**Kick-off: benchtop rotary welding positioner**

A regional purchasing body that buys by tender for vocational colleges needs a small welding positioner: a motor-driven round table that turns work at a steady speed under the torch and can be tilted. Students weld short tubes and flanges by hand and cannot keep an even travel speed round a joint. Plan for 2,000 machines a year.

**Work**
- Table 180 mm across, carrying 10 kg level and 5 kg at full tilt. The centre of mass may lie 80 mm off the turning axis and 100 mm from the table face.
- Tilt from 0 to 90 degrees, set between welds and held at any angle. A 250 mm flange must clear the machine at full tilt.
- Tube from 5 to 20 mm gripped on centre.
- 2 to 16 rpm, both ways, within 10 % of the set speed under off-centre work. Started and stopped with both hands busy. Work should stay where it stops.

**Welding current**
- 150 A at 60 % duty, returned from the turning work without passing through its bearings. The welder's cable ends in an M6 lug.

**Fit**
- The colleges own chucks with an M14 x 1 thread, which must screw on.
- 230 V mains through a detachable cord, IEC 60320 C14 inlet.
- At most 270 mm wide and 400 mm deep on the bench, including plugs and hanging cables. The level table face is no higher than 230 mm. The machine can be bolted down.
- At most 10 kg, since one person carries it between benches.

**Use**
- Dry indoor workshops with spatter, grinding dust and rough handling. College technicians replace wearing parts with hand tools, leaving the table in place.

We are a sheet-metal and turning shop. There will be no moulds, casting patterns or dedicated press tools for this product, and assembly is by hand.

# The design

**What the work asks of the machine**

- Turning: 5 kg at full tilt, 80 mm off centre, needs 5 x 9.81 x 0.08 = 3.9 N m at the crest of each turn, or 2.8 N m rms.
- Tilting: I put the tilt axis 36 mm under the table face. The work's centre is then 136 mm out and 80 mm aside, so its longest lever is √(136² + 80²) = 158 mm, or 7.7 N m. The top-heavy head adds an estimated 0.5 N m. I design for 8.2 N m.
- Level: 10 kg at 80 mm bends the spindle with 7.8 N m.
- Current: 150 A x √0.6 = 116 A rms.

**1. Hang the head between two uprights**

A single arm would leave one side open. But 98 N, 80 mm off centre and so up to 161 mm from the arm, is 16 N m, and an 8 mm long pivot would take that as a couple of about 2 kN. With two uprights each pivot mainly carries weight.

The uprights stand 162 mm apart and the 180 mm table passes over them. The tilt axis is 168 mm above the bench and 143 mm above the deck, so work up to 286 mm across clears the deck. The base is 237 x 280 mm and reaches 161 mm ahead of the axis, beyond the tilted work's centre at 136 mm.

**2. Clamp the tilt on cones**

Tilt changes only between welds, so a second motor earns nothing. Each side has a lever with an M6 stud. A hand force of 60 N at 40 mm gives 2.4 N m, and 2.4 / (0.2 x 0.006) = 2 kN of pull.

- Flat faces at 14 mm radius, with friction 0.15, hold 4.2 N m a side. The washer under the lever adds 2.1 N m. One lever left loose would then drop the work: 6.3 against 8.2 N m.
- A cone at 30 degrees to its axis doubles the normal force. It holds 0.15 x 4,000 N x 14.25 mm = 8.6 N m, or 10.7 N m a side with the washer and 21 N m for both.
- The cone releases at any friction below tan 30° = 0.58, so it does not stick.

The clamp washer is keyed to the journal, so tilting cannot turn the lever. A 5 mm hardened dowel in a groove of each pivot seat stops the tilt at 0 and 90 degrees.

**3. Turn the table through one spur pair**

The motor is a bought 24 V, 20 W gear motor giving 0.75 N m at 88 rpm. Gears of 99 and 18 teeth, module 1, give 5.5 to 1 and 88 / 5.5 = 16 rpm.

| | Torque at the table |
|---|---|
| Needed | 3.9 N m crest, 2.8 rms |
| Rated: 0.75 x 5.5 x 0.9, less 0.3 brush drag | 3.4 N m |
| At the current limit: 1.03 x 5.5 x 0.9, less 0.3 | 4.8 N m |

A self-locking worm would hold stopped work, but it loses at least half the power. The motor gives 6.9 W; 3.5 W at 16 rpm is 2.1 N m, less drag 1.8 N m, below the rms need. I keep the spur pair, although its holding is weak.

The tooth force is 1.03 N m / 9 mm = 114 N. Over 8 mm of face that is about 46 MPa at the pinion's roots, which C45 carries easily. It also loads the motor's shaft sideways with 114 / cos 20° = 122 N; the gearhead's permitted side load must be had from its maker before release. The motor slides 0.7 mm each way in slots to set the backlash.

**4. Keep the bearings inside a low head**

Two 6003 bearings sit in one turned boss, 16 mm between centres. The level load puts 7.8 N m / 16 mm = 490 N on each, against a static rating above 3 kN. The gear wheel's rim is recessed round the boss, so gear and bearings share height. The table face ends up at 204 mm.

The C45 spindle ends in an M14 x 1 nose for the colleges' chucks. A bought 65 mm three-jaw chuck grips 2 to 24 mm. Larger work bolts to the table's three slots.

**5. Take the current off the table's rim**

A brush on the spindle's 6 mm flange would need 83 mm of arc for 5 cm² of contact, half its circumference. Under the table there is room. A 12.5 x 40 mm copper-graphite brush runs on the unpainted underside between the slots, which end at 74 mm radius, and the rim. It carries 116 / 5 = 23 A/cm².

Two 10 mm² leads run to a lug on a copper terminal below the head's rear wall. The welder's M6 lug goes on the same bolt. Phenolic parts and glass-epoxy washers insulate brush and terminal from the head.

**6. Put the electrics under the head**

The control box fills the deck between the left upright and the motor. It holds a 24 V, 25 W supply, the fuse and the speed board. The board corrects for the voltage drop in the winding, so that speed should hold under load. A pedal leaves both hands free; releasing it shorts the motor. One two-pole toggle switches the mains, another reverses the motor. The motor cable loops behind the right upright, which gives slack for the tilt.

**Making 2,000 a year without tooling**

- Base, uprights, head and motor bracket: 2.5 mm S235, laser cut and folded, powder coated. The pivot holes in the head are made after folding, in one jig, so that they line up.
- Box body, box cover and the gears' two covers: 1 mm DC01, laser cut and folded, but for the flat cover over the pinion.
- Pivot seats, trunnions, boss, spindle and end plate: C45, turned. Cone and bore are cut in one chucking, so they run true to each other.
- Gear wheel and pinion: C45, turned and hobbed. The pinion's hub lies below the tooth roots so the hob runs out.
- Table: laser-cut S235 disc, turned on both faces, then milled. It is blackened, not painted, because the brush runs on its underside.
- Brush holder: phenolic laminate, sawn and milled. Terminal: copper strip, folded and tinned.
- Bought: gear motor, bearings, chuck, levers, brush, supply, switches, pedal and connectors.

**Assembly and service**

1. Load spring and brush into the holder on the bench and close its lid.
2. Weld the motor bracket into the head. Screw on trunnions and boss, then fit bearings and spacers.
3. Press the spindle through against a sleeve under the lower inner ring. Fit circlip, terminal and gear wheel.
4. Fit motor and pinion, set the backlash, screw on both gear covers, and add the brush set.
5. Screw the seats to the uprights. Fit box and left upright to the base, wire the box and close it.
6. Hang the head, add the right upright and tighten both levers. Only then tighten the right foot's nuts, so that the cones set the spacing.
7. Screw on table and chuck.

To change the brush, remove two holder screws and the terminal bolt, then take the lid off the holder. The table stays on.

**Verdict on each target**

- 180 mm table: met. 10 kg level and 5 kg tilted: met by calculation for the drive's torque, clamps and bearings; the side load on the gearhead is open, and the sag of the folded sheet is to be tested.
- Tilt 0 to 90 degrees: met. Holding is 21 N m against 8.2, or 10.7 on one lever; the friction is to be tested.
- 250 mm flange at full tilt: met, 286 mm to the deck.
- Tube 5 to 20 mm: met, 2 to 24 mm.
- 2 to 16 rpm both ways: 16 rpm met by the ratio up to the rated 3.4 N m. The 3.9 N m crest asks (3.9 + 0.3) / (5.5 x 0.9) = 0.85 N m of the motor, above its rated 0.75, so its speed there must be worked out from its curve; 2 rpm and the 10 % limit under load are to be tested.
- Hands-free start and stop: met.
- Work stays where it stops: missed for off-centre work on a tilted table. Gearhead and brush hold an estimated 1 N m, or 5 kg at 20 mm at full tilt. Beyond that the table creeps, and with the power off it runs down. Such work needs a counterweight. Before release the drive must get a brake that holds the work without power; the brake's current and room are still to be worked out.
- 150 A at 60 % duty: current density is worked out; heating and the brush's contact on the blackened table are to be tested.
- No current through the bearings: met only with the welder's return on the terminal. The spindle is not insulated, so a return clamped to the bench sends current through them. A warning label at the terminal must be added; it isn't in the model yet.
- M14 x 1 nose, M6 lug, C14 inlet and bench holes: met.
- Size: met. 239 mm wide over the levers, about 350 mm deep over the hanging leads, table face at 204 mm.
- Mass: 7.6 kg estimated against 10; to be weighed.
- Wearing parts changed with the table on: met for the brush, missed for gear motor and pinion. One motor screw lies at 78 mm radius, past the slots' ends at 74, and the 16 mm long pinion can't leave through the 14 mm gap under the table. The motor bracket must be redrawn so that both come out from below.
- Spatter, grinding dust and rough handling: to be tested, above all on the gear mesh, which its covers don't seal.

Other trade-offs and hazards:

- The head must be held by hand while the levers are loose; the stops are not meant for repeated falls. A slow fall is missed: the tilt must get a damper before release, so that head and work sink slowly if the hand slips. Its torque and its room beside an upright are still to be worked out.
- Left open, the 39 x 31 mm window over the pinion and the head's underside would let fingers into the gears. A flat cover closes the window, and a folded one the underside, round hub, motor and terminal. They leave gaps of 5.5 mm at most. The 7 mm key hole in the head's right wall stays open; it faces the pinion's smooth hub, 13 mm in, above the teeth. The upper cover's screws are reached through the table's slots; the lower cover comes off once the brush's lug is off the terminal.
- The model still lacks the tilt damper, the drive's brake, the warning label and the redrawn motor bracket.
- There is no separate stop button; the power toggle cuts the drive.
- Nuts under the table's slots must stay inside about 69 mm radius to miss the brush. Their bolts must end within 7 mm of the table's underside, since the top of the brush holder stands 8 mm below it.
- Reversing off-centre work can loosen the chuck's thread, so it must be tightened with its bar. A hand force of 100 N at 80 mm gives 8 N m, against 4.8 N m from the drive at its limit; whether the thread then holds in both directions has to be tried, also on the colleges' own chucks.

design.py (build123d, millimetres) builds the pieces and their assembly, and ends with product, the parts list, where each made piece names the folder of its shop programs. Its other words: bodies: what moves as one, the first standing still; joins: how the copies of a body hold; joints: a tree, each at 0 in the pose drawn; flexible: thin and springy; stops: copies that meet at the end of a range; couples: gears, screws, belts and cables; followers: pushed along until they touch; springs: their two ends; cables: drawn only; order: each copy with the way it comes from, and how far; show: about six seconds of the product at work; carries: the load of its use; yearly: how many are made in a year; spec: the ratings, loads, sizes and flows of such a product; turn: leaves its place by turning; drives: what moves each axis; tools: tool points with their payload. Part 1 of 3:

FILE: design.py
"""Benchtop rotary welding positioner: 180 mm table, 2 to 16 rpm, tilt 0 to 90 degrees, 10 kg level and 5 kg tilted."""

from functools import cache
from math import asin, atan2, cos, degrees, pi, radians, sin, sqrt, tan

from build123d import *


# Frame sheet and base
SHEET, SHEET_R = 2.5, 2
BEND = SHEET + SHEET_R
DECK_W, DECK_Z, BASE_W = 215, 25, 237
BASE_FRONT, BASE_REAR = -161, 119
BASE_CORNER = 4, 12
BENCH_HOLE, BENCH_X, BENCH_END = 6, 113.5, 26
CLEAR = {3: 3.4, 4: 4.5, 5: 5.5, 6: 6.6}
PITCH = {3: 0.5, 4: 0.7, 5: 0.8, 6: 1}
CLINCH_HOLE = {3: 4.2, 4: 5.4}
SINK, SINK_BELOW = {3: 7.1, 4: 9.4, 5: 11.6}, 0.2  # countersinks for ISO 10642

# Uprights, measured from their inner face and the deck
UPRIGHT_X, UPRIGHT_H = 81, 161
UPRIGHT_FRONT, UPRIGHT_REAR, UPRIGHT_SLOPE, UPRIGHT_CORNER = -20, 41, 20, 8
RIB_W, RIB_CORNER, CORNER_RELIEF = 14, (7, 12), 3
FOOT_W, FOOT_REAR, FOOT_CORNER = 18.5, 106, (8, 10)
FOOT_HOLES = [(11.5, -6), (11.5, 82)]
UPRIGHT_WINDOWS = [(15, 103, 20, 9), (37, 115, 9, 19)]  # y, z, length and height, on the switch side

# Tilt pivots
PIVOT_Z = 168
PIVOT_D, JOURNAL_D, JOURNAL_PLAY = 36, 10, 0.08
SEAT_T, SEAT_L, SPIGOT_D, SPIGOT_HOLE, SEAT_SCREW_R = 4.8, 8, 18, 18.2, 14
CONE_D, CONE_L, CONE_ANGLE, CLAMP_GAP = 30, 3, 30, 0.4  # friction cone, at the seat's mouth, too steep to stick; the flat faces stay apart
TRUNNION_T, TRUNNION_L, TRUNNION_PILOT, TRUNNION_SCREW_R = 4.8, 15, 2.3, 9.5
JOURNAL_FLATS, FLATS_L, WASHER_PLAY = 8, 3, 0.25  # the clamp washer turns with the journal, so tilting doesn't work the lever
STOP_D, STOP_L, STOP_R, STOP_ANGLE, STOP_GROOVE, STOP_DEPTH, STOP_REACH = 5, 16, 9, 285, 5.2, 4, 3.6  # hardened dowel in a groove of the seat
STOP_HOLE, STOP_PILOT, TILT = 4.97, 5.1, 90
STOP_ARC = TILT / 2 - degrees((STOP_GROOVE - STOP_D) / 2 / STOP_R)
LEVER_L, LEVER_ANGLES = 45, (18, 11)

# Head, measured from the tilt axis
HEAD_W, HEAD_L, HEAD_TOP, HEAD_BOTTOM = 142, 124, 16, -17
SEAM = 0.3
WINDOW_X, WINDOW_Y = 32, (19, 50)  # window under the table, for the pinion and its grease
WINDOW_LAP, WINDOW_SCREW_X = 4, 45  # the screws of its cover are reached through the table's slots
WHEEL_COVER_X, WHEEL_COVER_Y, COVER_GAP = 45, 38, 2  # the lower cover's screws, in the front and left walls
KEY_HOLE, KEY_HOLE_AT = 7, (32, 2)  # for the key of the pinion's set screw

# Spur pair and gear motor
MODULE, WHEEL_TEETH, PINION_TEETH, BACKLASH = 1, 99, 18, 0.05
RATIO = WHEEL_TEETH / PINION_TEETH
CENTRES = MODULE * (WHEEL_TEETH + PINION_TEETH) / 2
MOTOR_X, MOTOR_D, MOTOR_OFFSET, MOTOR_RING, MOTOR_BOSS = 50, 37, 7, 31, 12
MOTOR_Y = sqrt(CENTRES**2 - MOTOR_X**2)
GEARBOX_L, CAN_L, CAN_D, MOTOR_SHAFT, MOTOR_FLAT = 26, 52, 35.6, 6, 2.5
MOTOR_TAG_X, MOTOR_TAG, SLEEVE_L, SLEEVE_GRIP, CORE_D = 11, (0.5, 4, 6), 10, 0.1, 1.4
MOTOR_HOLES = [(MOTOR_RING / 2 * cos(radians(a)), MOTOR_OFFSET + MOTOR_RING / 2 * sin(radians(a))) for a in range(30, 360, 60)]
MOTOR_SCREWS = [MOTOR_HOLES[k] for k in (0, 2, 5)]
BRACKET_X, BRACKET_Y, WHEEL_ROOM, GUARD_X, GUARD_H = 29, 20, 53, 51, 16
MESH_ANGLE, MESH_TRAVEL = degrees(atan2(MOTOR_Y, MOTOR_X)), 0.7  # the motor slides so far each way, to set the backlash
PINION_Z, PINION_FACE, PINION_L, PINION_HUB, SET_SCREW_Z = 157.2, 9, 16, 15, 12.5
WHEEL_Z, WHEEL_HUB, WHEEL_HUB_L, WHEEL_WEB, WHEEL_FACE, WHEEL_RECESS, WHEEL_BORE = 148, 28, 12, 2.5, 8, 87, 14
KEY_W, KEY_L, KEY_DEPTH, KEY_HUB = 5, 10, 3, 2.3  # DIN 6885
END_PLATE_D, END_PLATE_T = 22, 4

# Spindle in two 6003 bearings
BEARING_BORE, BEARING_D, BEARING_W, BEARING_GAP = 17, 35, 10, 6
HUB_D, BOSS_D, BOSS_UP, BOSS_DOWN, BOSS_LIP, BOSS_SCREW_R = 52, 40, 7.5, 23, 1.5, 23
INNER_SHOULDER, OUTER_SHOULDER, SPACER_PLAY = 22, 31, 0.2
SPACER_COLLAR, SPACER_STEP, SPACER_LEAD = 30, 1, 0.8  # the collar centres the inner spacer to 0.6; the spindle finds it within 1.2
BORE_GROOVE, SHAFT_GROOVE = (37, 1.6), (16.2, 1.1)  # DIN 472 and DIN 471
FLANGE_T, SHOULDER_L, BEARING_FIT, SLIP_FIT = 6, 3.5, 0.01, 0.03
STEP_D, STEP_H, NOSE_D, NOSE_H, NOSE_RELIEF = 16, 5, 14, 22, (12.5, 2)  # chuck nose M14 x 1

# Table
TABLE_D, TABLE_T, TABLE_Z, TABLE_ANGLE = 180, 6, 204, 45
SLOTS, SLOT_ANGLE, SLOT_W, SLOT_FROM, SLOT_TO = 3, 60, 6, 29, 74
SLOT_BREAK = 0.2  # on both faces
RINGS, RING_DEPTH = (75, 142), 0.4
TABLE_SCREW_R, TABLE_HOLE_R = 21, 43
BOSS_Z, FLANGE_Z = PIVOT_Z + HEAD_TOP, TABLE_Z - TABLE_T
LOWER_BEARING_Z = BOSS_Z - BOSS_DOWN + BOSS_LIP
UPPER_BEARING_Z = LOWER_BEARING_Z + BEARING_W + BEARING_GAP
WHEEL_SEAT, SPINDLE_END = WHEEL_Z + WHEEL_HUB_L - FLANGE_Z, WHEEL_Z + 0.5 - FLANGE_Z
KEY_Z, END_HOLE = WHEEL_SEAT - 0.4 - KEY_L / 2, 14

# Lever scroll chuck, measured from the table
CHUCK_D, CHUCK_BODY, CHUCK_HUB, CHUCK_H, CHUCK_FLOOR, CHUCK_ANGLE = 65, 59, 26, 28, 17, 16
SCROLL_Z, KNURL_H, SCROLL_HOLE_ANGLE = 7.5, 7.5, 198
SCROLL_R, SCROLL_PITCH = 15, 3
JAW_W, JAW_TIP, JAW_STEP, JAW_TRAVEL = 8, 6, 3.3, (-5, 6)
BAR_L, BAR_D, BAR_TIP, BAR_TIP_L, BAR_TAPER, BAR_GROOVE, BAR_R = 70, 8, 5, 10, 46, (53, 2, 6.8), 23
BAR_HEIGHTS = (CHUCK_H + CHUCK_FLOOR) / 2, SCROLL_Z + KNURL_H / 2

# Welding return on the head's rear wall, heights measured from the tilt axis
BRUSH_W, BRUSH_T, BRUSH_L, BRUSH_PLAY, BRUSH_SPIGOT, BRUSH_GIVE = 40, 12.5, 40, 0.2, (9.6, 4), 3  # IEC 60136; 5 cm2 for 150 A at 60 % duty
HOLDER_W, HOLDER_T, HOLDER_TOP, HOLDER_BOTTOM = 66, 25, 22, -30
HOLDER_SCREW_X, HOLDER_GRIP, HOLDER_BORE, LID_SCREW_IN, LID_THREAD, WEAR_SLOT = 26.5, 14, 8, 6, 9, (5, 12)
SPRING_D, SPRING_WIRE, SPRING_COILS, SPRING_FREE, SPRING_L = 12, 1, 8, 34, 16  # 15 N new, 10 N after 6 of wear
SPRING_SEAT_W, SPRING_RELIEF = 23, (18, 5.4)
BRUSH_Y, BRUSH_END = HEAD_L / 2 + HOLDER_T - (BRUSH_T + BRUSH_PLAY) / 2, FLANGE_Z - PIVOT_Z - BRUSH_L  # it runs between the slots and the rim
BRUSH_LEAD_D, BRUSH_LEAD_X = 5, 15  # two sleeved leads of 10 mm2
BRUSH_LUG_W, BRUSH_LUG_T, BRUSH_LUG_L, BRUSH_LUG_D, BRUSH_LUG_ANGLE = 14, 2.5, 28, 9.5, 55
BUSH_D, BUSH_T, BUSH_NECK, BUSH_BORE = 14, 1.5, 7, 4.2
TERMINAL_X, TERMINAL_SCREW_Y, TERMINAL_SCREW_Z = -42, 42, -6
STRIP_W, STRIP_T, STRIP_R, TAB_Z, TAB_END, TAB_HOLE = 16, 3, 3, -27, -35, 6.5  # a 16 mm socket on the tab clears the wall by 2
STRIP_TOP, STRIP_BACK = HEAD_TOP - SHEET - BUSH_T, HEAD_L / 2 - SHEET - BUSH_T

# Control box, heights measured from the deck
BOX_LEFT, BOX_RIGHT, BOX_FRONT, BOX_REAR, BOX_H = -UPRIGHT_X, 28, -19, 105, 71
THIN, THIN_R, LIP = 1, 1, 13
THIN_BEND = THIN + THIN_R
COVER_SCREW_X, COVER_SCREW_IN = (BOX_LEFT + 8.5, BOX_RIGHT - 8.5), 7
CABLE_EXIT, EARTH_AT, SPARE_HOLE = (31, 35), (-6, 8), (44, 14)
GRIP_HOLE, GRIP_FLATS, MOTOR_CABLE_D = 10, 9, 5
TIE_W, TIE_T, TIE_UP = 3.6, 1.2, 9  # cable tie round the motor's can
CABLE_ON_CAN = (CAN_D + MOTOR_CABLE_D) / 2
TOGGLE_Y, POWER_Z, REVERSE_Z, TOGGLE_HOLE = 7, 53, 21, 12.2
STUD_AT = (-10.5, 38)  # flush earth stud of the left upright
INLET_AT, SOCKET_AT, LAMP_AT, KNOB_AT = (-3, 20), (-3, 52), (-29, 52), (-55, 27)  # rear panel
INLET_CUT, INLET_SCREWS = (27.5, 20), 40  # IEC 60320 C14
SOCKET_HOLE, LAMP_HOLE, POT_HOLE, POT_TAB = 16.2, 10.2, 7.3, 7.8  # GX16, M10 and M7 bushes
DIAL_R, DIAL_TICK, DIAL_TICKS, DIAL_SWEEP = 17, (4, 0.6, 0.3), 11, 300
BOX_SCREWS = [(21, 14), (21, 64), (-62, 8), (-32, 95)]
SUPPLY_AT, SUPPLY_SIZE, SUPPLY_HOLES, SUPPLY_POLE, SUPPLY_STEP = (-14, 26), (78, 51, 28), 55, 7.62, 14
SUPPLY_SCREWS = [(SUPPLY_AT[0], SUPPLY_AT[1] + s * SUPPLY_HOLES / 2) for s in (-1, 1)]
ACCESS_HOLE = 9  # in the deck, under the supply's screws
FUSE_SCREW_AT, FUSE_EAR, FUSE_TAGS, FUSE_PEG, FUSE_PEG_D = (95, 60), 18, (22, 13), 7, 3  # high on the left wall, 40 from the board
BOARD_AT, BOARD_SIZE, BOARD_T, STANDOFF_H = (-62, 59), (32, 66), 1.6, 8
BOARD_HOLE, BOARD_HOLES = 3.2, [(x, y) for x in (-12, 12) for y in (-29, 29)]
STANDOFFS = [(BOARD_AT[0] + x, BOARD_AT[1] + y) for x, y in BOARD_HOLES]
# JST XH carries 24 V and JST PH the 5 V signals; only supply and lamp share a plug, and their pin-out is the same
HEADERS = {"supply": (0, -28.5, 0, "XH", 2), "lamp": (11.5, 9, 90, "XH", 2), "motor": (11.5, -19.7, 90, "XH", 3),
           "pedal": (11.5, 19, 90, "PH", 2), "speed": (0, 28.5, 0, "PH", 3)}  # x, y, angle, series, poles
HEADER_PITCH, HEADER_H = {"XH": 2.5, "PH": 2}, {"XH": 10, "PH": 8}
HEADER_SHROUD = {"XH": (-3.4, 2.35, 7), "PH": (-2.8, 1.7, 6)}  # back and keyed side from the pins, and height

# Pedal and its coiled lead
PEDAL_AT, PEDAL_ANGLE, PEDAL_W, PEDAL_L, PEDAL_H = (-177, -106), -4.5, 58, 87, 22.5
PEDAL_PIN, PEDAL_SWING, PEDAL_SPRING_Y = (21, 14), 3.5, -26
COIL_AT, COIL_RADII = (-198, 22), (41, 50)

LOW = Align.CENTER, Align.CENTER, Align.MIN
CUT = Mode.SUBTRACT
X, Y, Z = Vector(1, 0, 0), Vector(0, 1, 0), Vector(0, 0, 1)


def polar(r, angle):
    return r * cos(radians(angle)), r * sin(radians(angle))


def ring_of(r, count, start=0):
    return [polar(r, start + 360 * k / count) for k in range(count)]


def facing(origin, z_dir, x_dir=None):
    return Plane(origin, x_dir=x_dir, z_dir=z_dir).location


def block(xs, ys, zs, mode=Mode.ADD):
    """A box between two values on each axis."""
    with Locations(tuple(sum(v) / 2 for v in (xs, ys, zs))):
        Box(*(abs(v[1] - v[0]) for v in (xs, ys, zs)), mode=mode)


def rod(d, z0, z1, mode=Mode.ADD, at=((0, 0),)):
    """Cylinders along z; with CUT, holes."""
    with Locations(*[(x, y, (z0 + z1) / 2) for x, y in at]):
        Cylinder(d / 2, abs(z1 - z0), mode=mode)


def peg(d, start, way, length, mode=Mode.ADD):
    """A cylinder from a point along any direction; with CUT, a hole."""
    with Locations(facing(start, way)):
        Cylinder(d / 2, length, align=LOW, mode=mode)


def break_edges(body, size, *rims):
    """Chamfers the circles (diameter, height) about z."""
    circles = body.edges().filter_by(GeomType.CIRCLE)
    chamfer([e for e in circles for d, z in rims if abs(2 * e.radius - d) < 1e-3 and (e.arc_center - Z * z).length < 1e-3], size)


def outline(plane, *points):
    with BuildSketch(plane, mode=Mode.PRIVATE) as sketch:
        Polygon(*points, align=None)
    return sketch.sketch


def fold(start, end, first, second, thickness, radius):
    """A right-angled bend about the line from start to end, between the directions first and second."""
    along = Vector(end) - Vector(start)
    with BuildSketch(Plane(start, x_dir=first, z_dir=first.cross(second)), mode=Mode.PRIVATE) as arc:
        Circle(radius + thickness)
        Circle(radius, mode=CUT)
        Rectangle(2 * (radius + thickness), 2 * (radius + thickness), align=Align.MIN, mode=Mode.INTERSECT)
    extrude(arc.sketch, along.length, dir=along.normalized())


# ---- Frame

BENCH_HOLES = [(s * BENCH_X, y) for s in (1, -1) for y in (BASE_FRONT + BENCH_END, BASE_REAR - BENCH_END)]
FOOT_SCREWS = [(s * (UPRIGHT_X + x), y) for s in (1, -1) for x, y in FOOT_HOLES]
SEAT_ANGLE = STOP_ANGLE + TILT / 2
SEAT_HOLES, SEAT_SCREWS = ring_of(SEAT_SCREW_R, 3, 60), ring_of(SEAT_SCREW_R, 3, SEAT_ANGLE + 60)
TRUNNION_HOLES, TRUNNION_SCREWS = ([polar(TRUNNION_SCREW_R, dowel + a) for a in range(60, 360, 60)] for dowel in (0, STOP_ANGLE))
BOSS_SCREWS, TABLE_SCREWS, TABLE_HOLES = ring_of(BOSS_SCREW_R, 4, 45), ring_of(TABLE_SCREW_R, SLOTS), ring_of(TABLE_HOLE_R, SLOTS)
HOLDER_SCREWS = ring_of(HOLDER_SCREW_X, 2)
WINDOW_SCREWS = [(WINDOW_SCREW_X, y) for y in (WINDOW_Y[0] - WINDOW_LAP, WINDOW_Y[1] + WINDOW_LAP)]
WHEEL_COVER_HOLES = [(Vector(*at, HEAD_BOTTOM + COVER_SCREW_IN), inward) for at, inward in
                     (((-WHEEL_COVER_X, -HEAD_L / 2), Y), ((WHEEL_COVER_X, -HEAD_L / 2), Y), ((-HEAD_W / 2, WHEEL_COVER_Y), X))]
LID_SCREWS = [(x, y) for x, _ in HOLDER_SCREWS for y in (HOLDER_TOP - LID_SCREW_IN, HOLDER_BOTTOM + LID_SCREW_IN)]


def make_base():
    wall, edge = DECK_W / 2, BASE_W / 2
    half = [(wall, DECK_Z), (wall, SHEET), (edge, SHEET), (edge, 0), (wall - SHEET, 0), (wall - SHEET, DECK_Z - SHEET)]
    with BuildPart() as base:
        with BuildSketch(Plane.XZ.offset(-BASE_REAR)) as hat:
            Polygon(*half[::-1], *[(-x, z) for x, z in half], align=None)
            for (x, z), radius in ((half[0], BEND), (half[1], SHEET_R), (half[4], BEND), (half[5], SHEET_R)):
                fillet([v for v in hat.vertices() if abs(abs(v.X) - x) + abs(v.Y - z) < 1e-3], radius)
        extrude(amount=BASE_REAR - BASE_FRONT, dir=-Y)
        for side in (1, -1):
            for y, inward in ((BASE_FRONT, 1), (BASE_REAR, -1)):
                corner = outline(Plane.XY, (side * edge, y), (side * (edge - BASE_CORNER[0]), y), (side * edge, y + inward * BASE_CORNER[1]))
                extrude(corner, SHEET, dir=Z, mode=CUT)
        rod(BENCH_HOLE, 0, SHEET, CUT, BENCH_HOLES)
        for d, places in ((CLEAR[6], FOOT_SCREWS), (CLEAR[4], BOX_SCREWS), (ACCESS_HOLE, SUPPLY_SCREWS)):
            rod(d, DECK_Z - SHEET, DECK_Z, CUT, places)
    return base.part


@cache
def make_right_upright():
    down, back = Vector(0, *polar(1, UPRIGHT_SLOPE - 90)), Vector(0, *polar(1, UPRIGHT_SLOPE))
    length = (UPRIGHT_H - BEND) / cos(radians(UPRIGHT_SLOPE)) - CORNER_RELIEF
    top = Vector(0, UPRIGHT_REAR, UPRIGHT_H)
    heel = top + down * length
    toe = heel.Y - CORNER_RELIEF
    with BuildPart() as upright:
        with BuildSketch(Plane.YZ) as web:
            Polygon((UPRIGHT_FRONT, BEND), (toe, BEND), (heel.Y, heel.Z), (top.Y, top.Z), (UPRIGHT_FRONT, UPRIGHT_H), align=None)
            fillet(web.vertices().group_by(Axis.X)[0].sort_by(Axis.Y)[-1], UPRIGHT_CORNER)
            with Locations((0, PIVOT_Z - DECK_Z)):
                Circle(SPIGOT_HOLE / 2, mode=CUT)
                with Locations(*SEAT_SCREWS):
                    Circle(CLEAR[4] / 2, mode=CUT)
        extrude(amount=SHEET)
        # foot, turned outward
        fold((BEND, UPRIGHT_FRONT, BEND), (BEND, toe, BEND), -X, -Z, SHEET, SHEET_R)
        dx, dy = FOOT_CORNER
        foot = outline(Plane.XY, (BEND, UPRIGHT_FRONT), (FOOT_W - dx, UPRIGHT_FRONT), (FOOT_W, UPRIGHT_FRONT + dy), (FOOT_W, FOOT_REAR - dy),
                       (FOOT_W - dx, FOOT_REAR), (BEND + 1, FOOT_REAR), (BEND + 1, toe), (BEND, toe))
        extrude(foot, SHEET, dir=Z)
        # stiffening flange along the sloping edge
        fold(top + X * BEND, heel + X * BEND, -X, back, SHEET, SHEET_R)
        rib = outline(Plane(top + back * SHEET_R, x_dir=X, z_dir=back), (BEND, 0), (RIB_W - RIB_CORNER[0], 0), (RIB_W, RIB_CORNER[1]), (RIB_W, length), (BEND, length))
        extrude(rib, SHEET, dir=back)
        rod(CLEAR[6], 0, SHEET, CUT, FOOT_HOLES)
    return upright.part


def make_left_upright():
    right = make_right_upright()
    with BuildPart() as upright:
        mirror(right, about=Plane.YZ)
        with BuildSketch(Plane.YZ):
            with Locations((TOGGLE_Y, POWER_Z), (TOGGLE_Y, REVERSE_Z)):
                Circle(TOGGLE_HOLE / 2 + 0.2)
            with Locations(STUD_AT):
                Circle(2)
            for y, z, length, height in UPRIGHT_WINDOWS:
                with Locations((y, z)):
                    RectangleRounded(length, height, 1.5)
        extrude(amount=-SHEET, mode=CUT)
    return upright.part


def friction_cone(z, proud, mode=Mode.ADD):
    """From its wide end at z, which stands so far proud of the seat's mouth."""
    slope = tan(radians(CONE_ANGLE))
    with Locations((0, 0, z)):
        Cone(CONE_D / 2 + proud * slope, CONE_D / 2 + (proud - CONE_L) * slope, CONE_L, align=LOW, mode=mode)


def make_pivot_seat():
    with BuildPart() as seat:
        rod(PIVOT_D, -CONE_L, SEAT_T)
        rod(SPIGOT_D, SEAT_T, SEAT_L)
        rod(JOURNAL_D, 0, SEAT_L, CUT)
        friction_cone(-CONE_L, 0, CUT)
        break_edges(seat, 0.5, (PIVOT_D, -CONE_L), (PIVOT_D, SEAT_T), (SPIGOT_D, SEAT_L), (JOURNAL_D, 0))
        rod(4, -CONE_L, SEAT_T, CUT, SEAT_HOLES)
        with BuildSketch():  # its ends stop the tilt at 0 and 90 degrees
            with BuildLine(mode=Mode.PRIVATE):
                path = CenterArc((0, 0), STOP_R, -STOP_ARC, 2 * STOP_ARC)
            SlotArc(path, STOP_GROOVE)
        extrude(amount=STOP_DEPTH, dir=Z, mode=CUT)
    return seat.part


# ---- Head

def make_trunnion():
    journal, collar = JOURNAL_D - JOURNAL_PLAY, TRUNNION_T - CONE_L
    with BuildPart() as trunnion:
        rod(PIVOT_D, 0, collar)
        friction_cone(collar, CLAMP_GAP)
        rod(journal, -TRUNNION_PILOT, TRUNNION_L)
        break_edges(trunnion, 0.3, (PIVOT_D, 0), (PIVOT_D, collar))
        break_edges(trunnion, 0.5, (journal, -TRUNNION_PILOT), (journal, TRUNNION_L))
        rod(6, -TRUNNION_PILOT, TRUNNION_L, CUT)
        rod(STOP_HOLE, 0, TRUNNION_T, CUT, [(STOP_R, 0)])
        with Locations(*[(x, y, TRUNNION_T) for x, y in TRUNNION_HOLES]):
            CounterSinkHole(CLEAR[3] / 2, SINK[3] / 2, counter_sink_angle=90)
        with PolarLocations(0, 2):
            block((JOURNAL_FLATS / 2, JOURNAL_D), (-JOURNAL_D, JOURNAL_D), (TRUNNION_L - FLATS_L, TRUNNION_L), CUT)
    return trunnion.part


def make_clamp_washer():
    with BuildPart() as washer:
        with BuildSketch(mode=Mode.PRIVATE) as hole:
            Circle((JOURNAL_D + WASHER_PLAY) / 2)
            Rectangle(JOURNAL_FLATS + WASHER_PLAY, SPIGOT_D, mode=Mode.INTERSECT)
        rod(SPIGOT_D, 0, SHEET)
        extrude(hole.sketch, SHEET, mode=CUT)
    return washer.part


def make_head_housing():
    x, y, z = HEAD_W / 2 - BEND, HEAD_L / 2 - BEND, HEAD_TOP - BEND
    relief = 1  # the corners stay open past the bends
    with BuildPart() as head:
        with BuildSketch(Plane.XY.offset(HEAD_TOP)):
            Rectangle(2 * x, 2 * y)
            with GridLocations(2 * x, 2 * y, 2, 2):
                Rectangle(2 * relief, 2 * relief, mode=CUT)
            Circle(BOSS_D / 2 + 0.1, mode=CUT)
            with Locations((TERMINAL_X, TERMINAL_SCREW_Y)):
                Circle(BUSH_NECK / 2 + 0.1, mode=CUT)
        extrude(amount=-SHEET)
        rod(CLEAR[3], HEAD_TOP - SHEET, HEAD_TOP, CUT, BOSS_SCREWS)
        for s in (1, -1):
            # front and rear wall cover the ends of the side walls
            for plane, run, reach, way in ((Plane.XZ.offset(-s * HEAD_L / 2), x - relief, HEAD_W / 2, Y), (Plane.YZ.offset(s * HEAD_W / 2), y - relief, HEAD_L / 2 - SHEET - SEAM, X)):
                half = [(run, z), (run, z - relief), (reach, z - relief), (reach, HEAD_BOTTOM)]
                extrude(outline(plane, *half[::-1], *[(-u, v) for u, v in half]), SHEET, dir=way * -s)
            fold((relief - x, s * y, z), (x - relief, s * y, z), Z, Y * s, SHEET, SHEET_R)
            fold((s * x, relief - y, z), (s * x, y - relief, z), Z, X * s, SHEET, SHEET_R)
        block((WINDOW_X, HEAD_W / 2), WINDOW_Y, (z - relief, HEAD_TOP), CUT)
        for d, places in ((JOURNAL_D, [(0, 0)]), (3, TRUNNION_SCREWS), (STOP_PILOT, [polar(STOP_R, STOP_ANGLE)])):
            for place in places:
                peg(d, (-HEAD_W / 2, *place), X, HEAD_W, CUT)
        peg(BUSH_NECK + 0.2, (TERMINAL_X, HEAD_L / 2, TERMINAL_SCREW_Z), -Y, SHEET, CUT)
        for s in (1, -1):
            peg(CLINCH_HOLE[4], (s * HOLDER_SCREW_X, HEAD_L / 2, 0), -Y, SHEET, CUT)
        peg(KEY_HOLE, (HEAD_W / 2, *KEY_HOLE_AT), -X, SHEET, CUT)
        rod(3, HEAD_TOP - SHEET, HEAD_TOP, CUT, WINDOW_SCREWS)
        for at, inward in WHEEL_COVER_HOLES:
            peg(CLEAR[3], at, inward, SHEET, CUT)
    return head.part


def make_motor_bracket():
    left, right, front = GUARD_X - MOTOR_X, HEAD_W / 2 - SHEET - MOTOR_X, BRACKET_Y - MOTOR_Y
    with BuildPart() as bracket:
        with BuildSketch() as plate:
            with Locations((BRACKET_X - MOTOR_X, front)):
                Rectangle(HEAD_W / 2 - SHEET - BRACKET_X, HEAD_L / 2 - SHEET - BRACKET_Y, align=Align.MIN)
            with Locations((-MOTOR_X, -MOTOR_Y)):
                Circle(WHEEL_ROOM, mode=CUT)
            SlotCenterPoint(polar(-MOTOR_BOSS / 2, MESH_ANGLE), polar(MESH_TRAVEL, MESH_ANGLE), MOTOR_BOSS + 0.4, mode=CUT)
            with Locations((left, 0)):
                Rectangle(MOTOR_D, MOTOR_D, align=Align.MAX, mode=CUT)
            fillet([v for v in plate.vertices() if v.Y > front + 1 and (v.X < -MOTOR_BOSS / 2 or v.Y > MOTOR_BOSS)], 1)
            with Locations(*MOTOR_SCREWS):
                SlotCenterToCenter(2 * MESH_TRAVEL, CLEAR[3], MESH_ANGLE, mode=CUT)
        extrude(amount=SHEET)
        # a flange in front of the pinion keeps fingers out of the mesh
        fold((left, front, BEND), (right, front, BEND), -Z, -Y, SHEET, SHEET_R)
        block((left, right), (front - BEND, front - SHEET_R), (BEND, GUARD_H))
    return bracket.part


def make_pinion_cover():
    with BuildPart() as cover:
        block((WINDOW_X - WINDOW_LAP, HEAD_W / 2), (WINDOW_Y[0] - 2 * WINDOW_LAP, WINDOW_Y[1] + 2 * WINDOW_LAP), (0, THIN))
        fillet(cover.edges().filter_by(Axis.Z), 2)
        rod(CLEAR[3], 0, THIN, CUT, WINDOW_SCREWS)
    return cover.part


def make_wheel_cover():
    """It lies inside the head's lower edge and touches only the front and left walls."""
    x, y = SHEET - HEAD_W / 2 + THIN_BEND, SHEET - HEAD_L / 2 + THIN_BEND
    across, along = (-WHEEL_COVER_X - 8, WHEEL_COVER_X + 8), (WHEEL_COVER_Y - 8, WHEEL_COVER_Y + 8)
    notch = STRIP_W / 2 + 3  # the return terminal stays insulated
    with BuildPart() as cover:
        block((x, -x), (y, -y), (0, THIN))
        block((BRACKET_X - COVER_GAP, HEAD_W), (BRACKET_Y - BEND - COVER_GAP, HEAD_L), (0, THIN), CUT)
        rod(2 * (WHEEL_ROOM - COVER_GAP), 0, THIN)
        rod(MOTOR_D + 2 * COVER_GAP, 0, THIN, CUT, [(MOTOR_X, MOTOR_Y + MOTOR_OFFSET)])
        rod(WHEEL_HUB + 2 * COVER_GAP, 0, THIN, CUT)
        block((TERMINAL_X - notch, TERMINAL_X + notch), (STRIP_BACK - STRIP_T - 3, HEAD_L), (0, THIN), CUT)
        fold((across[0], y, THIN_BEND), (across[1], y, THIN_BEND), -Z, -Y, THIN, THIN_R)
        block(across, (y - THIN_R, y - THIN_BEND), (THIN_BEND, LIP))
        fold((x, along[0], THIN_BEND), (x, along[1], THIN_BEND), -Z, -X, THIN, THIN_R)
        block((x - THIN_R, x - THIN_BEND), along, (THIN_BEND, LIP))
        for at, inward in WHEEL_COVER_HOLES:
            peg(CLINCH_HOLE[3], at + inward * SHEET - Z * HEAD_BOTTOM, inward, THIN, CUT)
    return cover.part


def make_bearing_boss():
    clip = UPPER_BEARING_Z + BEARING_W - BOSS_Z
    with BuildPart() as boss:
        rod(HUB_D, 0, BOSS_UP)
        rod(BOSS_D, -BOSS_DOWN, 0)
        rod(OUTER_SHOULDER, -BOSS_DOWN, 0, CUT)
        rod(BEARING_D, BOSS_LIP - BOSS_DOWN, BOSS_UP, CUT)  # H7 for both bearings
        break_edges(boss, 0.5, (HUB_D, 0), (HUB_D, BOSS_UP), (BOSS_D, -BOSS_DOWN), (BEARING_D, BOSS_UP))
        rod(BORE_GROOVE[0], clip, clip + BORE_GROOVE[1], CUT)
        rod(3, 0, BOSS_UP, CUT, BOSS_SCREWS)
    return boss.part


@cache
def make_ring(bore, outside, height):
    with BuildPart() as ring:
        rod(outside, 0, height)
        rod(bore, 0, height, CUT)
    return ring.part


def make_inner_spacer():
    bore = BEARING_BORE + SPACER_PLAY
    with BuildPart() as spacer:
        rod(INNER_SHOULDER, 0, BEARING_GAP)
        rod(SPACER_COLLAR, SPACER_STEP, BEARING_GAP - SPACER_STEP)
        rod(bore, 0, BEARING_GAP, CUT)
        break_edges(spacer, SPACER_LEAD, (bore, 0), (bore, BEARING_GAP))
    return spacer.part


def make_outer_spacer():
    return make_ring(OUTER_SHOULDER, BEARING_D - SPACER_PLAY, BEARING_GAP)


def make_spindle():
    journal, seat, step = BEARING_BORE + BEARING_FIT, WHEEL_BORE - SLIP_FIT, STEP_D - SLIP_FIT
    shoulder, clip = -FLANGE_T - SHOULDER_L, LOWER_BEARING_Z - FLANGE_Z
    with BuildPart() as spindle:
        rod(NOSE_D, STEP_H + NOSE_RELIEF[1], NOSE_H)
        rod(NOSE_RELIEF[0], STEP_H, STEP_H + NOSE_RELIEF[1])
        rod(step, 0, STEP_H)
        rod(HUB_D, -FLANGE_T, 0)
        rod(INNER_SHOULDER, shoulder, -FLANGE_T)
        rod(journal, clip, shoulder)
        rod(SHAFT_GROOVE[0], clip - SHAFT_GROOVE[1], clip)
        rod(journal, WHEEL_SEAT, clip - SHAFT_GROOVE[1])
        rod(seat, SPINDLE_END, WHEEL_SEAT)
        break_edges(spindle, 0.8, (NOSE_D, NOSE_H))
        break_edges(spindle, 0.5, (step, STEP_H), (HUB_D, 0), (HUB_D, -FLANGE_T))
        break_edges(spindle, 0.3, (journal, WHEEL_SEAT), (seat, SPINDLE_END))
        rod(4, -FLANGE_T, 0, CUT, TABLE_SCREWS)
        rod(5, SPINDLE_END, SPINDLE_END + END_HOLE, CUT)
        rod(5 - PITCH[5], SPINDLE_END, SPINDLE_END + END_HOLE + 2, CUT)
        with BuildSketch(Plane.YZ.offset(WHEEL_BORE / 2 - KEY_DEPTH)):
            with Locations((0, KEY_Z)):
                SlotOverall(KEY_L, KEY_W, rotation=90)
        extrude(amount=KEY_DEPTH, mode=CUT)
    return spindle.part


def gear_outline(teeth):
    """Involute teeth of 20 degrees, the first one on +x."""
    pitch = MODULE * teeth / 2
    base, tip, root = pitch * cos(radians(20)), pitch + MODULE, pitch - 1.25 * MODULE
    foot = max(base, root)

    def unrolled(r):
        roll = sqrt(max(r**2 - base**2, 0)) / base
        return roll - atan2(roll, 1)

    def flank(r, tooth, side):
        half = (pi * MODULE / 2 - BACKLASH) / 2 / pitch + unrolled(pitch) - unrolled(r)
        return polar(r, 360 * tooth / teeth + side * degrees(half))

    edges = []
    for k in range(teeth):
        for side in (-1, 1):
            edges.append(Edge.make_three_point_arc(flank(foot, k, side), flank(pitch, k, side), flank(tip, k, side)))
            if foot > root:
                edges.append(Edge.make_line(flank(root, k, side), flank(foot, k, side)))
        edges.append(Edge.make_three_point_arc(flank(tip, k, -1), flank(tip, k, 0), flank(tip, k, 1)))
        edges.append(Edge.make_three_point_arc(flank(root, k, 1), flank(root, k + 0.5, 0), flank(root, k + 1, -1)))
    return Face(Wire(edges))


def make_gear_wheel():
    under = WHEEL_HUB_L - WHEEL_WEB
    with BuildPart() as wheel:
        extrude(Pos(0, 0, under) * gear_outline(WHEEL_TEETH), WHEEL_FACE, dir=Z)
        rod(WHEEL_HUB, 0, under)
        rod(WHEEL_RECESS, WHEEL_HUB_L, under + WHEEL_FACE, CUT)
        rod(WHEEL_BORE, 0, WHEEL_HUB_L, CUT)
        break_edges(wheel, 0.5, (WHEEL_HUB, 0), (WHEEL_RECESS, under + WHEEL_FACE))
        break_edges(wheel, 0.3, (WHEEL_BORE, WHEEL_HUB_L))
        block((0, WHEEL_BORE / 2 + KEY_HUB), (-KEY_W / 2, KEY_W / 2), (0, WHEEL_HUB_L), CUT)
    return wheel.part


def make_end_plate():
    with BuildPart() as plate:
        rod(END_PLATE_D, 0, END_PLATE_T)
        break_edges(plate, 0.5, (END_PLATE_D, END_PLATE_T))
        with Locations((0, 0, END_PLATE_T)):
            CounterSinkHole(CLEAR[5] / 2, SINK[5] / 2, counter_sink_angle=90)
    return plate.part


def make_pinion():
    with BuildPart() as pinion:
        extrude(gear_outline(PINION_TEETH), PINION_FACE, dir=Z)
        rod(PINION_HUB, PINION_FACE, PINION_L)
        rod(MOTOR_SHAFT, 0, PINION_L, CUT)
        break_edges(pinion, 0.3, (PINION_HUB, PINION_L), (MOTOR_SHAFT, 0))
        peg(4, (0, 0, SET_SCREW_Z), X, PINION_HUB, CUT)
    return pinion.part


def make_table():
    with BuildPart() as table:
        rod(TABLE_D, -TABLE_T, 0)
        rod(STEP_D, -TABLE_T, 0, CUT)
        break_edges(table, 0.5, (TABLE_D, 0), (TABLE_D, -TABLE_T), (STEP_D, -TABLE_T))
        with BuildSketch():
            with PolarLocations((SLOT_FROM + SLOT_TO) / 2, SLOTS, SLOT_ANGLE):
                SlotOverall(SLOT_TO - SLOT_FROM, SLOT_W)
        extrude(amount=-TABLE_T, mode=CUT)
        chamfer(table.edges(Select.LAST).filter_by(Axis.Z, reverse=True), SLOT_BREAK)
        for d in RINGS:  # centring rings
            revolve(outline(Plane.XZ, (d / 2 - RING_DEPTH, 0), (d / 2, -RING_DEPTH), (d / 2 + RING_DEPTH, 0)), Axis.Z, mode=CUT)
        rod(6, -TABLE_T, 0, CUT, TABLE_HOLES)
        with Locations(*TABLE_SCREWS):
            CounterSinkHole(CLEAR[4] / 2, SINK[4] / 2, counter_sink_angle=90)
    return table.part


def make_tommy_bar():
    start, width, d = BAR_GROOVE
    with BuildPart() as bar:
        rod(BAR_TIP, 0, BAR_TIP_L)
        with Locations((0, 0, BAR_TIP_L)):
            Cone(BAR_TIP / 2, BAR_D / 2, BAR_TAPER - BAR_TIP_L, align=LOW)
        rod(BAR_D, BAR_TAPER, start)
        rod(d, start, start + width)
        rod(BAR_D, start + width, BAR_L)
        break_edges(bar, 0.5, (BAR_TIP, 0), (BAR_D, BAR_L))
    return bar.part


# ---- Welding return

def make_return_terminal():
    y, z, across = STRIP_BACK - STRIP_T - STRIP_R, STRIP_TOP - STRIP_T - STRIP_R, (-STRIP_W / 2, STRIP_W / 2)
    with BuildPart() as strip:
        block(across, (TERMINAL_SCREW_Y, y), (STRIP_TOP - STRIP_T, STRIP_TOP))
        rod(STRIP_W, STRIP_TOP - STRIP_T, STRIP_TOP, at=[(0, TERMINAL_SCREW_Y)])
        fold((across[0], y, z), (across[1], y, z), Z, Y, STRIP_T, STRIP_R)
        block(across, (STRIP_BACK - STRIP_T, STRIP_BACK), (TAB_END, z))
        fillet(strip.edges().filter_by(Axis.Y).group_by(Axis.Z)[0], 1.5)
        rod(CLEAR[4], STRIP_TOP - STRIP_T, STRIP_TOP, CUT, [(0, TERMINAL_SCREW_Y)])
        peg(CLEAR[4], (0, STRIP_BACK, TERMINAL_SCREW_Z), -Y, STRIP_T, CUT)
        peg(TAB_HOLE, (0, STRIP_BACK, TAB_Z), -Y, STRIP_T, CUT)  # M6: the brush's lug lies in front of the tab, the welder's behind it
    return strip.part


def brush_channel():
    """The brush's guide, open at both ends; the leads pass on each side of the spring's seat."""
    past, seat, upward = 8, BRUSH_END - SPRING_L, (Align.CENTER, Align.MIN)
    with BuildSketch(Plane.XY.offset(HOLDER_T), mode=Mode.PRIVATE) as channel:
        with Locations((0, HOLDER_BOTTOM - past)):
            Rectangle(BRUSH_W + BRUSH_PLAY, HOLDER_TOP - HOLDER_BOTTOM + 2 * past, align=upward)
            Rectangle(SPRING_SEAT_W, BRUSH_END - BRUSH_GIVE - HOLDER_BOTTOM + past, align=upward, mode=CUT)
        with Locations((0, seat)):
            Rectangle(SPRING_D + 0.6, SPRING_L, align=upward)
        with Locations((0, seat + SPRING_RELIEF[1] / 2)):
            SlotOverall(*SPRING_RELIEF)
    return channel.sketch


def make_brush_holder():
    with BuildPart() as holder:
        block((-HOLDER_W / 2, HOLDER_W / 2), (HOLDER_BOTTOM, HOLDER_TOP), (0, HOLDER_T))
        extrude(brush_channel(), BRUSH_T + BRUSH_PLAY, dir=-Z, mode=CUT)
        rod(CLEAR[4], 0, HOLDER_T, CUT, HOLDER_SCREWS)
        rod(HOLDER_BORE, HOLDER_GRIP, HOLDER_T, CUT, HOLDER_SCREWS)  # the screws' heads lie 7 under the lid
        rod(3, HOLDER_T - LID_THREAD, HOLDER_T, CUT, LID_SCREWS)
        rod(3 - PITCH[3], HOLDER_T - LID_THREAD - 2, HOLDER_T, CUT, LID_SCREWS)
    return holder.part


def make_holder_lid():
    with BuildPart() as lid:
        with BuildSketch():
            with Locations((0, (HOLDER_TOP + HOLDER_BOTTOM) / 2)):
                RectangleRounded(HOLDER_W, HOLDER_TOP - HOLDER_BOTTOM, 2)
            with Locations(*HOLDER_SCREWS):
                Circle(HOLDER_BORE / 2, mode=CUT)
            with Locations(*LID_SCREWS):
                Circle(CLEAR[3] / 2, mode=CUT)
            with Locations((0, BRUSH_END)):  # the brush is worn out when it no longer shows here
                SlotOverall(*WEAR_SLOT[::-1], rotation=90, mode=CUT)
        extrude(amount=THIN)
    return lid.part


def make_insulating_bush():
    end = SHEET - 0.2
    with BuildPart() as bush:
        rod(BUSH_D, -BUSH_T, 0)
        rod(BUSH_NECK, 0, end)
        rod(BUSH_BORE, -BUSH_T, end, CUT)
        break_edges(bush, 0.3, (BUSH_NECK, end))
    return bush.part


def make_brush_spring():
    return make_ring(SPRING_D - 2 * SPRING_WIRE, SPRING_D, SPRING_L)


def make_brush():
    with BuildPart() as brush:
        Box(BRUSH_W, BRUSH_T, BRUSH_L, align=LOW)
        chamfer(brush.edges().filter_by(Axis.Z), 0.8)
        rod(BRUSH_SPIGOT[0], -BRUSH_SPIGOT[1], 0)
        break_edges(brush, 0.8, (BRUSH_SPIGOT[0], -BRUSH_SPIGOT[1]))
    return brush.part


def make_brush_lug():
    barrel, half = BRUSH_LUG_L / 2, BRUSH_LUG_W / 2
    with BuildPart() as lug:
        rod(BRUSH_LUG_W, 0, BRUSH_LUG_T)
        extrude(outline(Plane.XY, (0, -half), (barrel - 4, -half), (barrel + 1, -3), (barrel + 1, 3), (barrel - 4, half), (0, half)), BRUSH_LUG_T, dir=Z)
        peg(BRUSH_LUG_D - 0.2, (barrel, 0, BRUSH_LUG_D / 2), X, barrel)
        peg(BRUSH_LUG_D - BRUSH_LUG_T, (barrel + 2, 0, BRUSH_LUG_D / 2), X, barrel, CUT)
        rod(TAB_HOLE, 0, BRUSH_LUG_T, CUT)
    return lug.part


# ---- Control box

def make_box_body():
    front, top, relief = BOX_FRONT + THIN, BOX_H - THIN, 1
    x0, x1, y0, y1 = BOX_LEFT + THIN_BEND, BOX_RIGHT - THIN_BEND, front + THIN_BEND, BOX_REAR - THIN_BEND
    xs, ys = (x0 + relief, x1 - relief), (y0 + relief, y1 - relief)
    with BuildPart() as box:
        block((x0, x1), ys, (0, THIN))
        block(xs, (y0, y1), (0, THIN))
        for x, s in ((x0, -1), (x1, 1)):  # side walls
            wall = x + s * THIN_R, x + s * THIN_BEND
            fold((x, ys[0], THIN_BEND), (x, ys[1], THIN_BEND), -Z, X * s, THIN, THIN_R)
            block(wall, ys, (THIN_BEND, top))
            block(wall, (front + SEAM, BOX_REAR - THIN - SEAM), (THIN_BEND + relief, top - relief))
        for y, s, height in ((y0, -1, LIP), (y1, 1, top - THIN_BEND)):  # front lip and rear panel
            fold((xs[0], y, THIN_BEND), (xs[1], y, THIN_BEND), -Z, Y * s, THIN, THIN_R)
            block(xs, (y + s * THIN_R, y + s * THIN_BEND), (THIN_BEND, height))
        block((BOX_LEFT, BOX_RIGHT), (BOX_REAR - THIN, BOX_REAR), (THIN_BEND + relief, top - THIN_BEND - relief))
        fold((xs[0], y1, top - THIN_BEND), (xs[1], y1, top - THIN_BEND), Z, Y, THIN, THIN_R)
        block(xs, (BOX_REAR - LIP, y1), (top - THIN, top))
        for x in COVER_SCREW_X:
            peg(CLINCH_HOLE[3], (x, front, COVER_SCREW_IN), Y, THIN, CUT)
            peg(CLINCH_HOLE[3], (x, BOX_REAR - COVER_SCREW_IN, top), -Z, THIN, CUT)
        for d, places in ((CLINCH_HOLE[4], BOX_SCREWS), (CLEAR[3], SUPPLY_SCREWS), (CLINCH_HOLE[3], STANDOFFS)):
            rod(d, 0, THIN, CUT, places)
        for z in (POWER_Z, REVERSE_Z):
            peg(TOGGLE_HOLE, (BOX_LEFT, TOGGLE_Y, z), X, THIN, CUT)
        peg(CLEAR[5], (BOX_LEFT, *STUD_AT), X, THIN, CUT)
        for ahead in (0, FUSE_EAR + FUSE_PEG):
            peg(CLEAR[3], (BOX_LEFT, FUSE_SCREW_AT[0] - ahead, FUSE_SCREW_AT[1]), X, THIN, CUT)
        with BuildSketch(Plane.YZ.offset(BOX_RIGHT)):
            with Locations(CABLE_EXIT):
                Circle(GRIP_HOLE / 2)
                Rectangle(GRIP_HOLE, GRIP_FLATS, mode=Mode.INTERSECT)
            with Locations(EARTH_AT):
                Circle(CLEAR[4] / 2)
            with Locations(SPARE_HOLE):
                Circle(CLEAR[3] / 2)
        extrude(amount=-THIN, mode=CUT)
        with BuildSketch(Plane.XZ.offset(-BOX_REAR)):
            with Locations(INLET_AT):
                RectangleRounded(*INLET_CUT, 2)
                with GridLocations(INLET_SCREWS, 0, 2, 1):
                    Circle(CLEAR[3] / 2)
            for d, place in ((SOCKET_HOLE, SOCKET_AT), (LAMP_HOLE, LAMP_AT), (POT_HOLE, KNOB_AT), (3, (KNOB_AT[0] + POT_TAB, KNOB_AT[1]))):
                with Locations(place):
                    Circle(d / 2)
        extrude(amount=THIN, mode=CUT)
        with BuildSketch(Plane.XZ.offset(-BOX_REAR)):  # speed dial
            with Locations(KNOB_AT):
                with PolarLocations(DIAL_R, DIAL_TICKS, 90 - DIAL_SWEEP / 2, DIAL_SWEEP, endpoint=True):
                    Rectangle(*DIAL_TICK[:2])
        extrude(amount=DIAL_TICK[2], mode=CUT)
    return box.part


def make_box_cover():
    y, z = BOX_FRONT + THIN_BEND, BOX_H - THIN_BEND
    with BuildPart() as cover:
        block((BOX_LEFT + SEAM, BOX_RIGHT), (y, BOX_REAR), (BOX_H - THIN, BOX_H))
        fold((BOX_LEFT + SEAM, y, z), (BOX_RIGHT, y, z), Z, -Y, THIN, THIN_R)
        block((BOX_LEFT + SEAM, BOX_RIGHT), (BOX_FRONT, BOX_FRONT + THIN), (SEAM, z))
        fillet(cover.edges().filter_by(Axis.Z).group_by(Axis.Y)[-1], 1)
        for x in COVER_SCREW_X:
            peg(CLEAR[3], (x, BOX_FRONT, COVER_SCREW_IN), Y, THIN, CUT)
            peg(CLEAR[3], (x, BOX_REAR - COVER_SCREW_IN, BOX_H), -Z, THIN, CUT)
    return cover.part


def header_pins(name):
    x, y, angle, series, poles = HEADERS[name]
    return [(x + dx, y + dy) for dx, dy in (polar((k - (poles - 1) / 2) * HEADER_PITCH[series], angle) for k in range(poles))]


def make_speed_board():
    with BuildPart() as board:
        with BuildSketch():
            Rectangle(*BOARD_SIZE)
            with Locations(*BOARD_HOLES):
                Circle(BOARD_HOLE / 2, mode=CUT)
        extrude(amount=BOARD_T)
    return board.part


# ---- Bought units

def make_gear_motor():
    end, middle = -GEARBOX_L - CAN_L, [(0, MOTOR_OFFSET)]
    with BuildPart() as motor:
        rod(MOTOR_D, -GEARBOX_L, 0, at=middle)
        rod(CAN_D, end, -GEARBOX_L, at=middle)
        fillet(motor.edges().group_by(Axis.Z)[0], 1.2)
        rod(MOTOR_D, end + 20, -GEARBOX_L - 2, at=middle)  # flux ring
        rod(13, end - 2.5, end, at=middle)
        with Locations((0, MOTOR_OFFSET, end)):
            with PolarLocations(MOTOR_TAG_X, 2):
                Box(*MOTOR_TAG, align=(Align.CENTER, Align.CENTER, Align.MAX))
            with PolarLocations(12, 4, 45):  # vents in the end cap
                Box(2.5, 6, 2, mode=CUT)
            with PolarLocations(CAN_D / 2, 4, 45):  # where the can is staked over it
                Box(2, 4, 4, mode=CUT)
        rod(MOTOR_BOSS, 0, 6)
        rod(MOTOR_SHAFT + 0.04, -6, 6, CUT)
        rod(3, -5, 0, CUT, MOTOR_HOLES)
    return motor.part


def make_motor_shaft():
    with BuildPart() as shaft:
        rod(MOTOR_SHAFT - 0.02, -5.9, 21)
        chamfer(shaft.edges().group_by(Axis.Z)[-1], 0.3)
        block((MOTOR_FLAT, 4), (-3, 3), (9, 21), CUT)
    return shaft.part


def make_lever_stud():
    with BuildPart() as stud:
        rod(6, -16, 0)
        rod(10, 0, 6)
        rod(8.6, 6, 11)  # toothed part
        rod(3.4, 11, 18.5)
        rod(6.6, 18.5, 21)  # screw that keeps the handle on
        break_edges(stud, 0.5, (6, -16), (10, 0), (6.6, 21))
        hexagon(2.5, 19.5, 21, CUT)
    return stud.part


def make_lever_handle():
    with BuildPart() as handle:
        for x, z, width, depth in ((2, 16, 10, 8.5), (LEVER_L - 9, 26, 6.4, 5), (LEVER_L - 7, 26.4, 7, 5.4), (LEVER_L, 28, 6.4, 5)):
            with BuildSketch(Plane.YZ.offset(x)):
                with Locations((0, z)):
                    RectangleRounded(width, depth, 2)
        loft(ruled=True)
        fillet(handle.edges().group_by(Axis.X)[-1], 1.2)
        with Locations((0, 0, 6)):
            Cone(6.5, 5.9, 15, align=LOW)
        rod(8.8, 6, 11.3, CUT)
        rod(3.6, 6, 21, CUT)
        rod(6.9, 14, 23, CUT)
    return handle.part


def make_chuck_body():
    with BuildPart() as body:
        rod(CHUCK_BODY, CHUCK_FLOOR, CHUCK_H)
        rod(CHUCK_HUB, 0, CHUCK_FLOOR)
        rod(NOSE_D, 0, CHUCK_H, CUT)
        break_edges(body, 0.7, (CHUCK_BODY, CHUCK_H), (CHUCK_HUB, 0), (NOSE_D, 0))
        clip = SCROLL_Z - 1.3
        revolve(outline(Plane.XZ, (CHUCK_HUB / 2 - 0.6, clip), (CHUCK_HUB / 2, clip), (CHUCK_HUB / 2, SCROLL_Z), (CHUCK_HUB / 2 - 0.6, SCROLL_Z)), Axis.Z, mode=CUT)
        with PolarLocations(0, 3):  # jaw slots, with a rail on each flank
            for half, z0, z1 in ((JAW_W / 2, 0, 3.5), (JAW_W / 2 - 1.5, 3.5, 6.5), (JAW_W / 2, 6.5, 12)):
                block((0, CHUCK_D), (-half, half), (CHUCK_FLOOR + z0, CHUCK_FLOOR + z1), CUT)
        for x, y in ring_of(BAR_R, 3, 60):
            peg(BAR_TIP + 0.1, (x, y, BAR_HEIGHTS[0]), (x, y, 0), BAR_TIP_L, CUT)
    return body.part


def make_scroll_ring():
    top = CHUCK_FLOOR - 0.05
    with BuildPart() as ring:
        with BuildSketch(Plane.XY.offset(SCROLL_Z)):  # knurled rim
            Polygon(*[polar(CHUCK_D / 2 - 0.4 * (k % 2), 2.5 * k) for k in range(144)], align=None)
        extrude(amount=KNURL_H)
        rod(CHUCK_BODY, SCROLL_Z + KNURL_H, top)
        rod(CHUCK_HUB + 0.08, SCROLL_Z, top, CUT)
        with BuildSketch(Plane.XY.offset(top)):  # the scroll, in half turns
            with BuildLine():
                walls = [[polar(SCROLL_R + SCROLL_PITCH * (a / 360 + side), a) for a in range(-30, 1951, 90)] for side in (-0.25, 0.25)]
                for wall in walls:
                    for k in range(0, len(wall) - 2, 2):
                        ThreePointArc(*wall[k:k + 3])
                for end in (0, -1):
                    Line(walls[0][end], walls[1][end])
            make_face()
        extrude(amount=1.8, dir=-Z, mode=CUT)
        for x, y in ring_of(BAR_R, 6, SCROLL_HOLE_ANGLE):
            peg(BAR_TIP + 0.1, (x, y, BAR_HEIGHTS[1]), (x, y, 0), BAR_TIP_L, CUT)
    return ring.part


def make_jaw(number):
    """Jaws 0, 1 and 2 differ in their teeth by a third of the scroll's pitch."""
    half, end, top = JAW_W / 2 - 0.03, CHUCK_BODY / 2, CHUCK_H + 3 * JAW_STEP
    with BuildPart() as jaw:
        point = JAW_TIP + (half - 0.5) * tan(radians(30))
        plan = outline(Plane.XY.offset(CHUCK_FLOOR + 0.03), (JAW_TIP, -0.5), (point, -half), (end, -half), (end, half), (point, half), (JAW_TIP, 0.5))
        extrude(plan, top - CHUCK_FLOOR - 0.03, dir=Z)
        for k in (1, 2):
            block((JAW_TIP + 8 * k, end), (-half, half), (top - k * 1.25 * JAW_STEP, top), CUT)
        for s in (1, -1):
            block((0, end), (s * (half - 1.5), s * JAW_W), (CHUCK_FLOOR + 3.47, CHUCK_FLOOR + 6.53), CUT)
        for k in (1, 2, 3):  # serrations in the gripping edge
            peg(1.2, (JAW_TIP, -half, top - k * JAW_STEP), Y, JAW_W, CUT)
        with BuildSketch(Plane.XY.offset(CHUCK_FLOOR + 0.03)):
            teeth = [SCROLL_R + SCROLL_PITCH * (turn + number / 3) for turn in range(5)]
            with Locations(*[(r, 0) for r in teeth if SCROLL_R - JAW_TRAVEL[0] <= r < end - 1]):
                Ellipse(SCROLL_PITCH / 4 - 0.07, 2.5)
        extrude(amount=-1.6)
    return jaw.part

def make_pedal_base():
    x, y, under = PEDAL_W / 2 - 1.4, PEDAL_L / 2 - 3, PEDAL_H - 1.2
    drop = (y + PEDAL_PIN[0]) * tan(radians(PEDAL_SWING))
    with BuildPart() as base:
        block((-x, x), (-y, PEDAL_L / 2), (3.5, under - drop))
        block((1 - x, x - 1), (1 - y, PEDAL_L / 2 - 1), (4.5, PEDAL_H), CUT)
        block((-x, x), (PEDAL_L / 2 - 1, PEDAL_L / 2), (4.5, under))
        feet = [(i * (x - inset), j) for i in (-1, 1) for j, inset in ((-20, 12), (PEDAL_PIN[0] - 4, 4))]
        rod(12, 0, 3.5, at=feet)
        rod(6.5, 0, 3, CUT, feet)
        with Locations(*feet, (0, -11), (0, 11)):  # screw heads of the feet and the switch
            rod(5, 1.5, 3.5)
            with PolarLocations(0, 2, angular_range=180):
                block((-1.5, 1.5), (-0.4, 0.4), (1.5, 2.5), CUT)
        block((-5, 5), (-14, 14), (4.5, under - 4))  # microswitch
        rod(3, under - 4, under - 2.2, at=[(0, -10)])
        peg(3, (-PEDAL_W / 2, *PEDAL_PIN), X, PEDAL_W, CUT)
        rod(7.8, 4.5, 8, at=[(0, PEDAL_SPRING_Y)])  # spring seat
        peg(8, (0, PEDAL_L / 2 - 4, 10), Y, 6)  # cord grip
        peg(4.6, (0, PEDAL_L / 2 - 4, 10), Y, 6, CUT)
    return base.part


def make_pedal_treadle():
    x, y = PEDAL_W / 2, PEDAL_L / 2
    with BuildPart() as treadle:
        side = outline(Plane.YZ.offset(-x), (-y, 12), (3 - y, 7), (PEDAL_PIN[0] + 4, 7), (PEDAL_PIN[0] + 8, 9.5), (y, 9.5), (y, PEDAL_H), (-y, PEDAL_H))
        extrude(side, PEDAL_W, dir=X)
        fillet(treadle.edges().group_by(Axis.Z)[-1].sort_by(Axis.Y)[:3], 1.8)
        block((1.2 - x, x - 1.2), (1.2 - y, y), (0, PEDAL_H - 1.2), CUT)
        peg(3.1, (-x, *PEDAL_PIN), X, PEDAL_W, CUT)
    return treadle.part


def make_pedal_tread():
    with BuildPart() as tread:
        with Locations((0, -14, PEDAL_H)):
            Box(PEDAL_W - 5, 51, 0.5, align=LOW)
            with GridLocations(0, 2.9, 1, 18):
                Box(PEDAL_W - 5, 1.6, 1.3, align=LOW)
    return tread.part


def make_pedal_pin():
    half = PEDAL_W / 2 + 0.05
    with BuildPart() as pin:
        rod(3, 0, half)
        rod(6, half, half + 1.4)
        fillet(pin.edges().group_by(Axis.Z)[-1], 1.1)
        mirror(about=Plane.XY)
    return pin.part


TOGGLE_PIVOT, TOGGLE_THROW, TOGGLE_TAGS, TOGGLE_DEPTH = 7.8, 13, (9.5, 10.5), 28


def make_toggle():
    with BuildPart() as toggle:
        block((-14.5, 14.5), (-9.5, 9.5), (-20, 0))
        chamfer(toggle.edges().group_by(Axis.Z)[0], 1)
        rod(12, 0, 12)
        break_edges(toggle, 0.8, (12, 12))
        rod(8.7, 3.4, 12, CUT)
        with GridLocations(*TOGGLE_TAGS, 3, 2):
            block((-0.4, 0.4), (-3.15, 3.15), (-TOGGLE_DEPTH, -20))
    return toggle.part


def make_toggle_lever():
    with BuildPart() as lever:
        Sphere(4.3)
        Cone(1.8, 2.5, 14, align=LOW)
        fillet(lever.edges().group_by(Axis.Z)[-1], 2)
    return lever.part


def make_potentiometer():
    with BuildPart() as pot:
        rod(16.5, -8.5, 0)
        rod(7, 0, 7)
        block((-7, 7), (-12.5, 0), (-3.3, -1.9))
        with GridLocations(5, 0, 3, 1):
            block((-1.1, 1.1), (-17.5, 0), (-3.8, -3.3))
        block((POT_TAB - 0.45, POT_TAB + 0.45), (-1.2, 1.2), (-0.5, 1))
        rod(6.1, -1.5, 7, CUT)
    return pot.part


def make_potentiometer_shaft():
    with BuildPart() as shaft:
        rod(6, -1.4, 16.5)
        block((-3, 3), (1.5, 3), (7.5, 16.5), CUT)
    return shaft.part


def make_knob():
    with BuildPart() as knob:
        Cone(13.5, 11, 3.5, align=LOW)
        with BuildSketch(Plane.XY.offset(3.5)):
            Circle(10)
            with PolarLocations(11, 10):
                Circle(2, mode=CUT)
        extrude(amount=14.5)
        rod(16, 0, 2.5, CUT)
        rod(8, 0, 6, CUT)
        with BuildSketch():
            Circle(3)
            with Locations((0, 4.5)):
                Rectangle(6, 6, mode=CUT)
        extrude(amount=14.5, mode=CUT)
        rod(14, 17.5, 18, CUT)
        block((-0.4, 0.4), (9.4, 14), (2.9, 18), CUT)  # pointer line
    return knob.part


def make_knob_cap():
    with BuildPart() as cap:
        rod(14, 17.5, 18.1)
    return cap.part
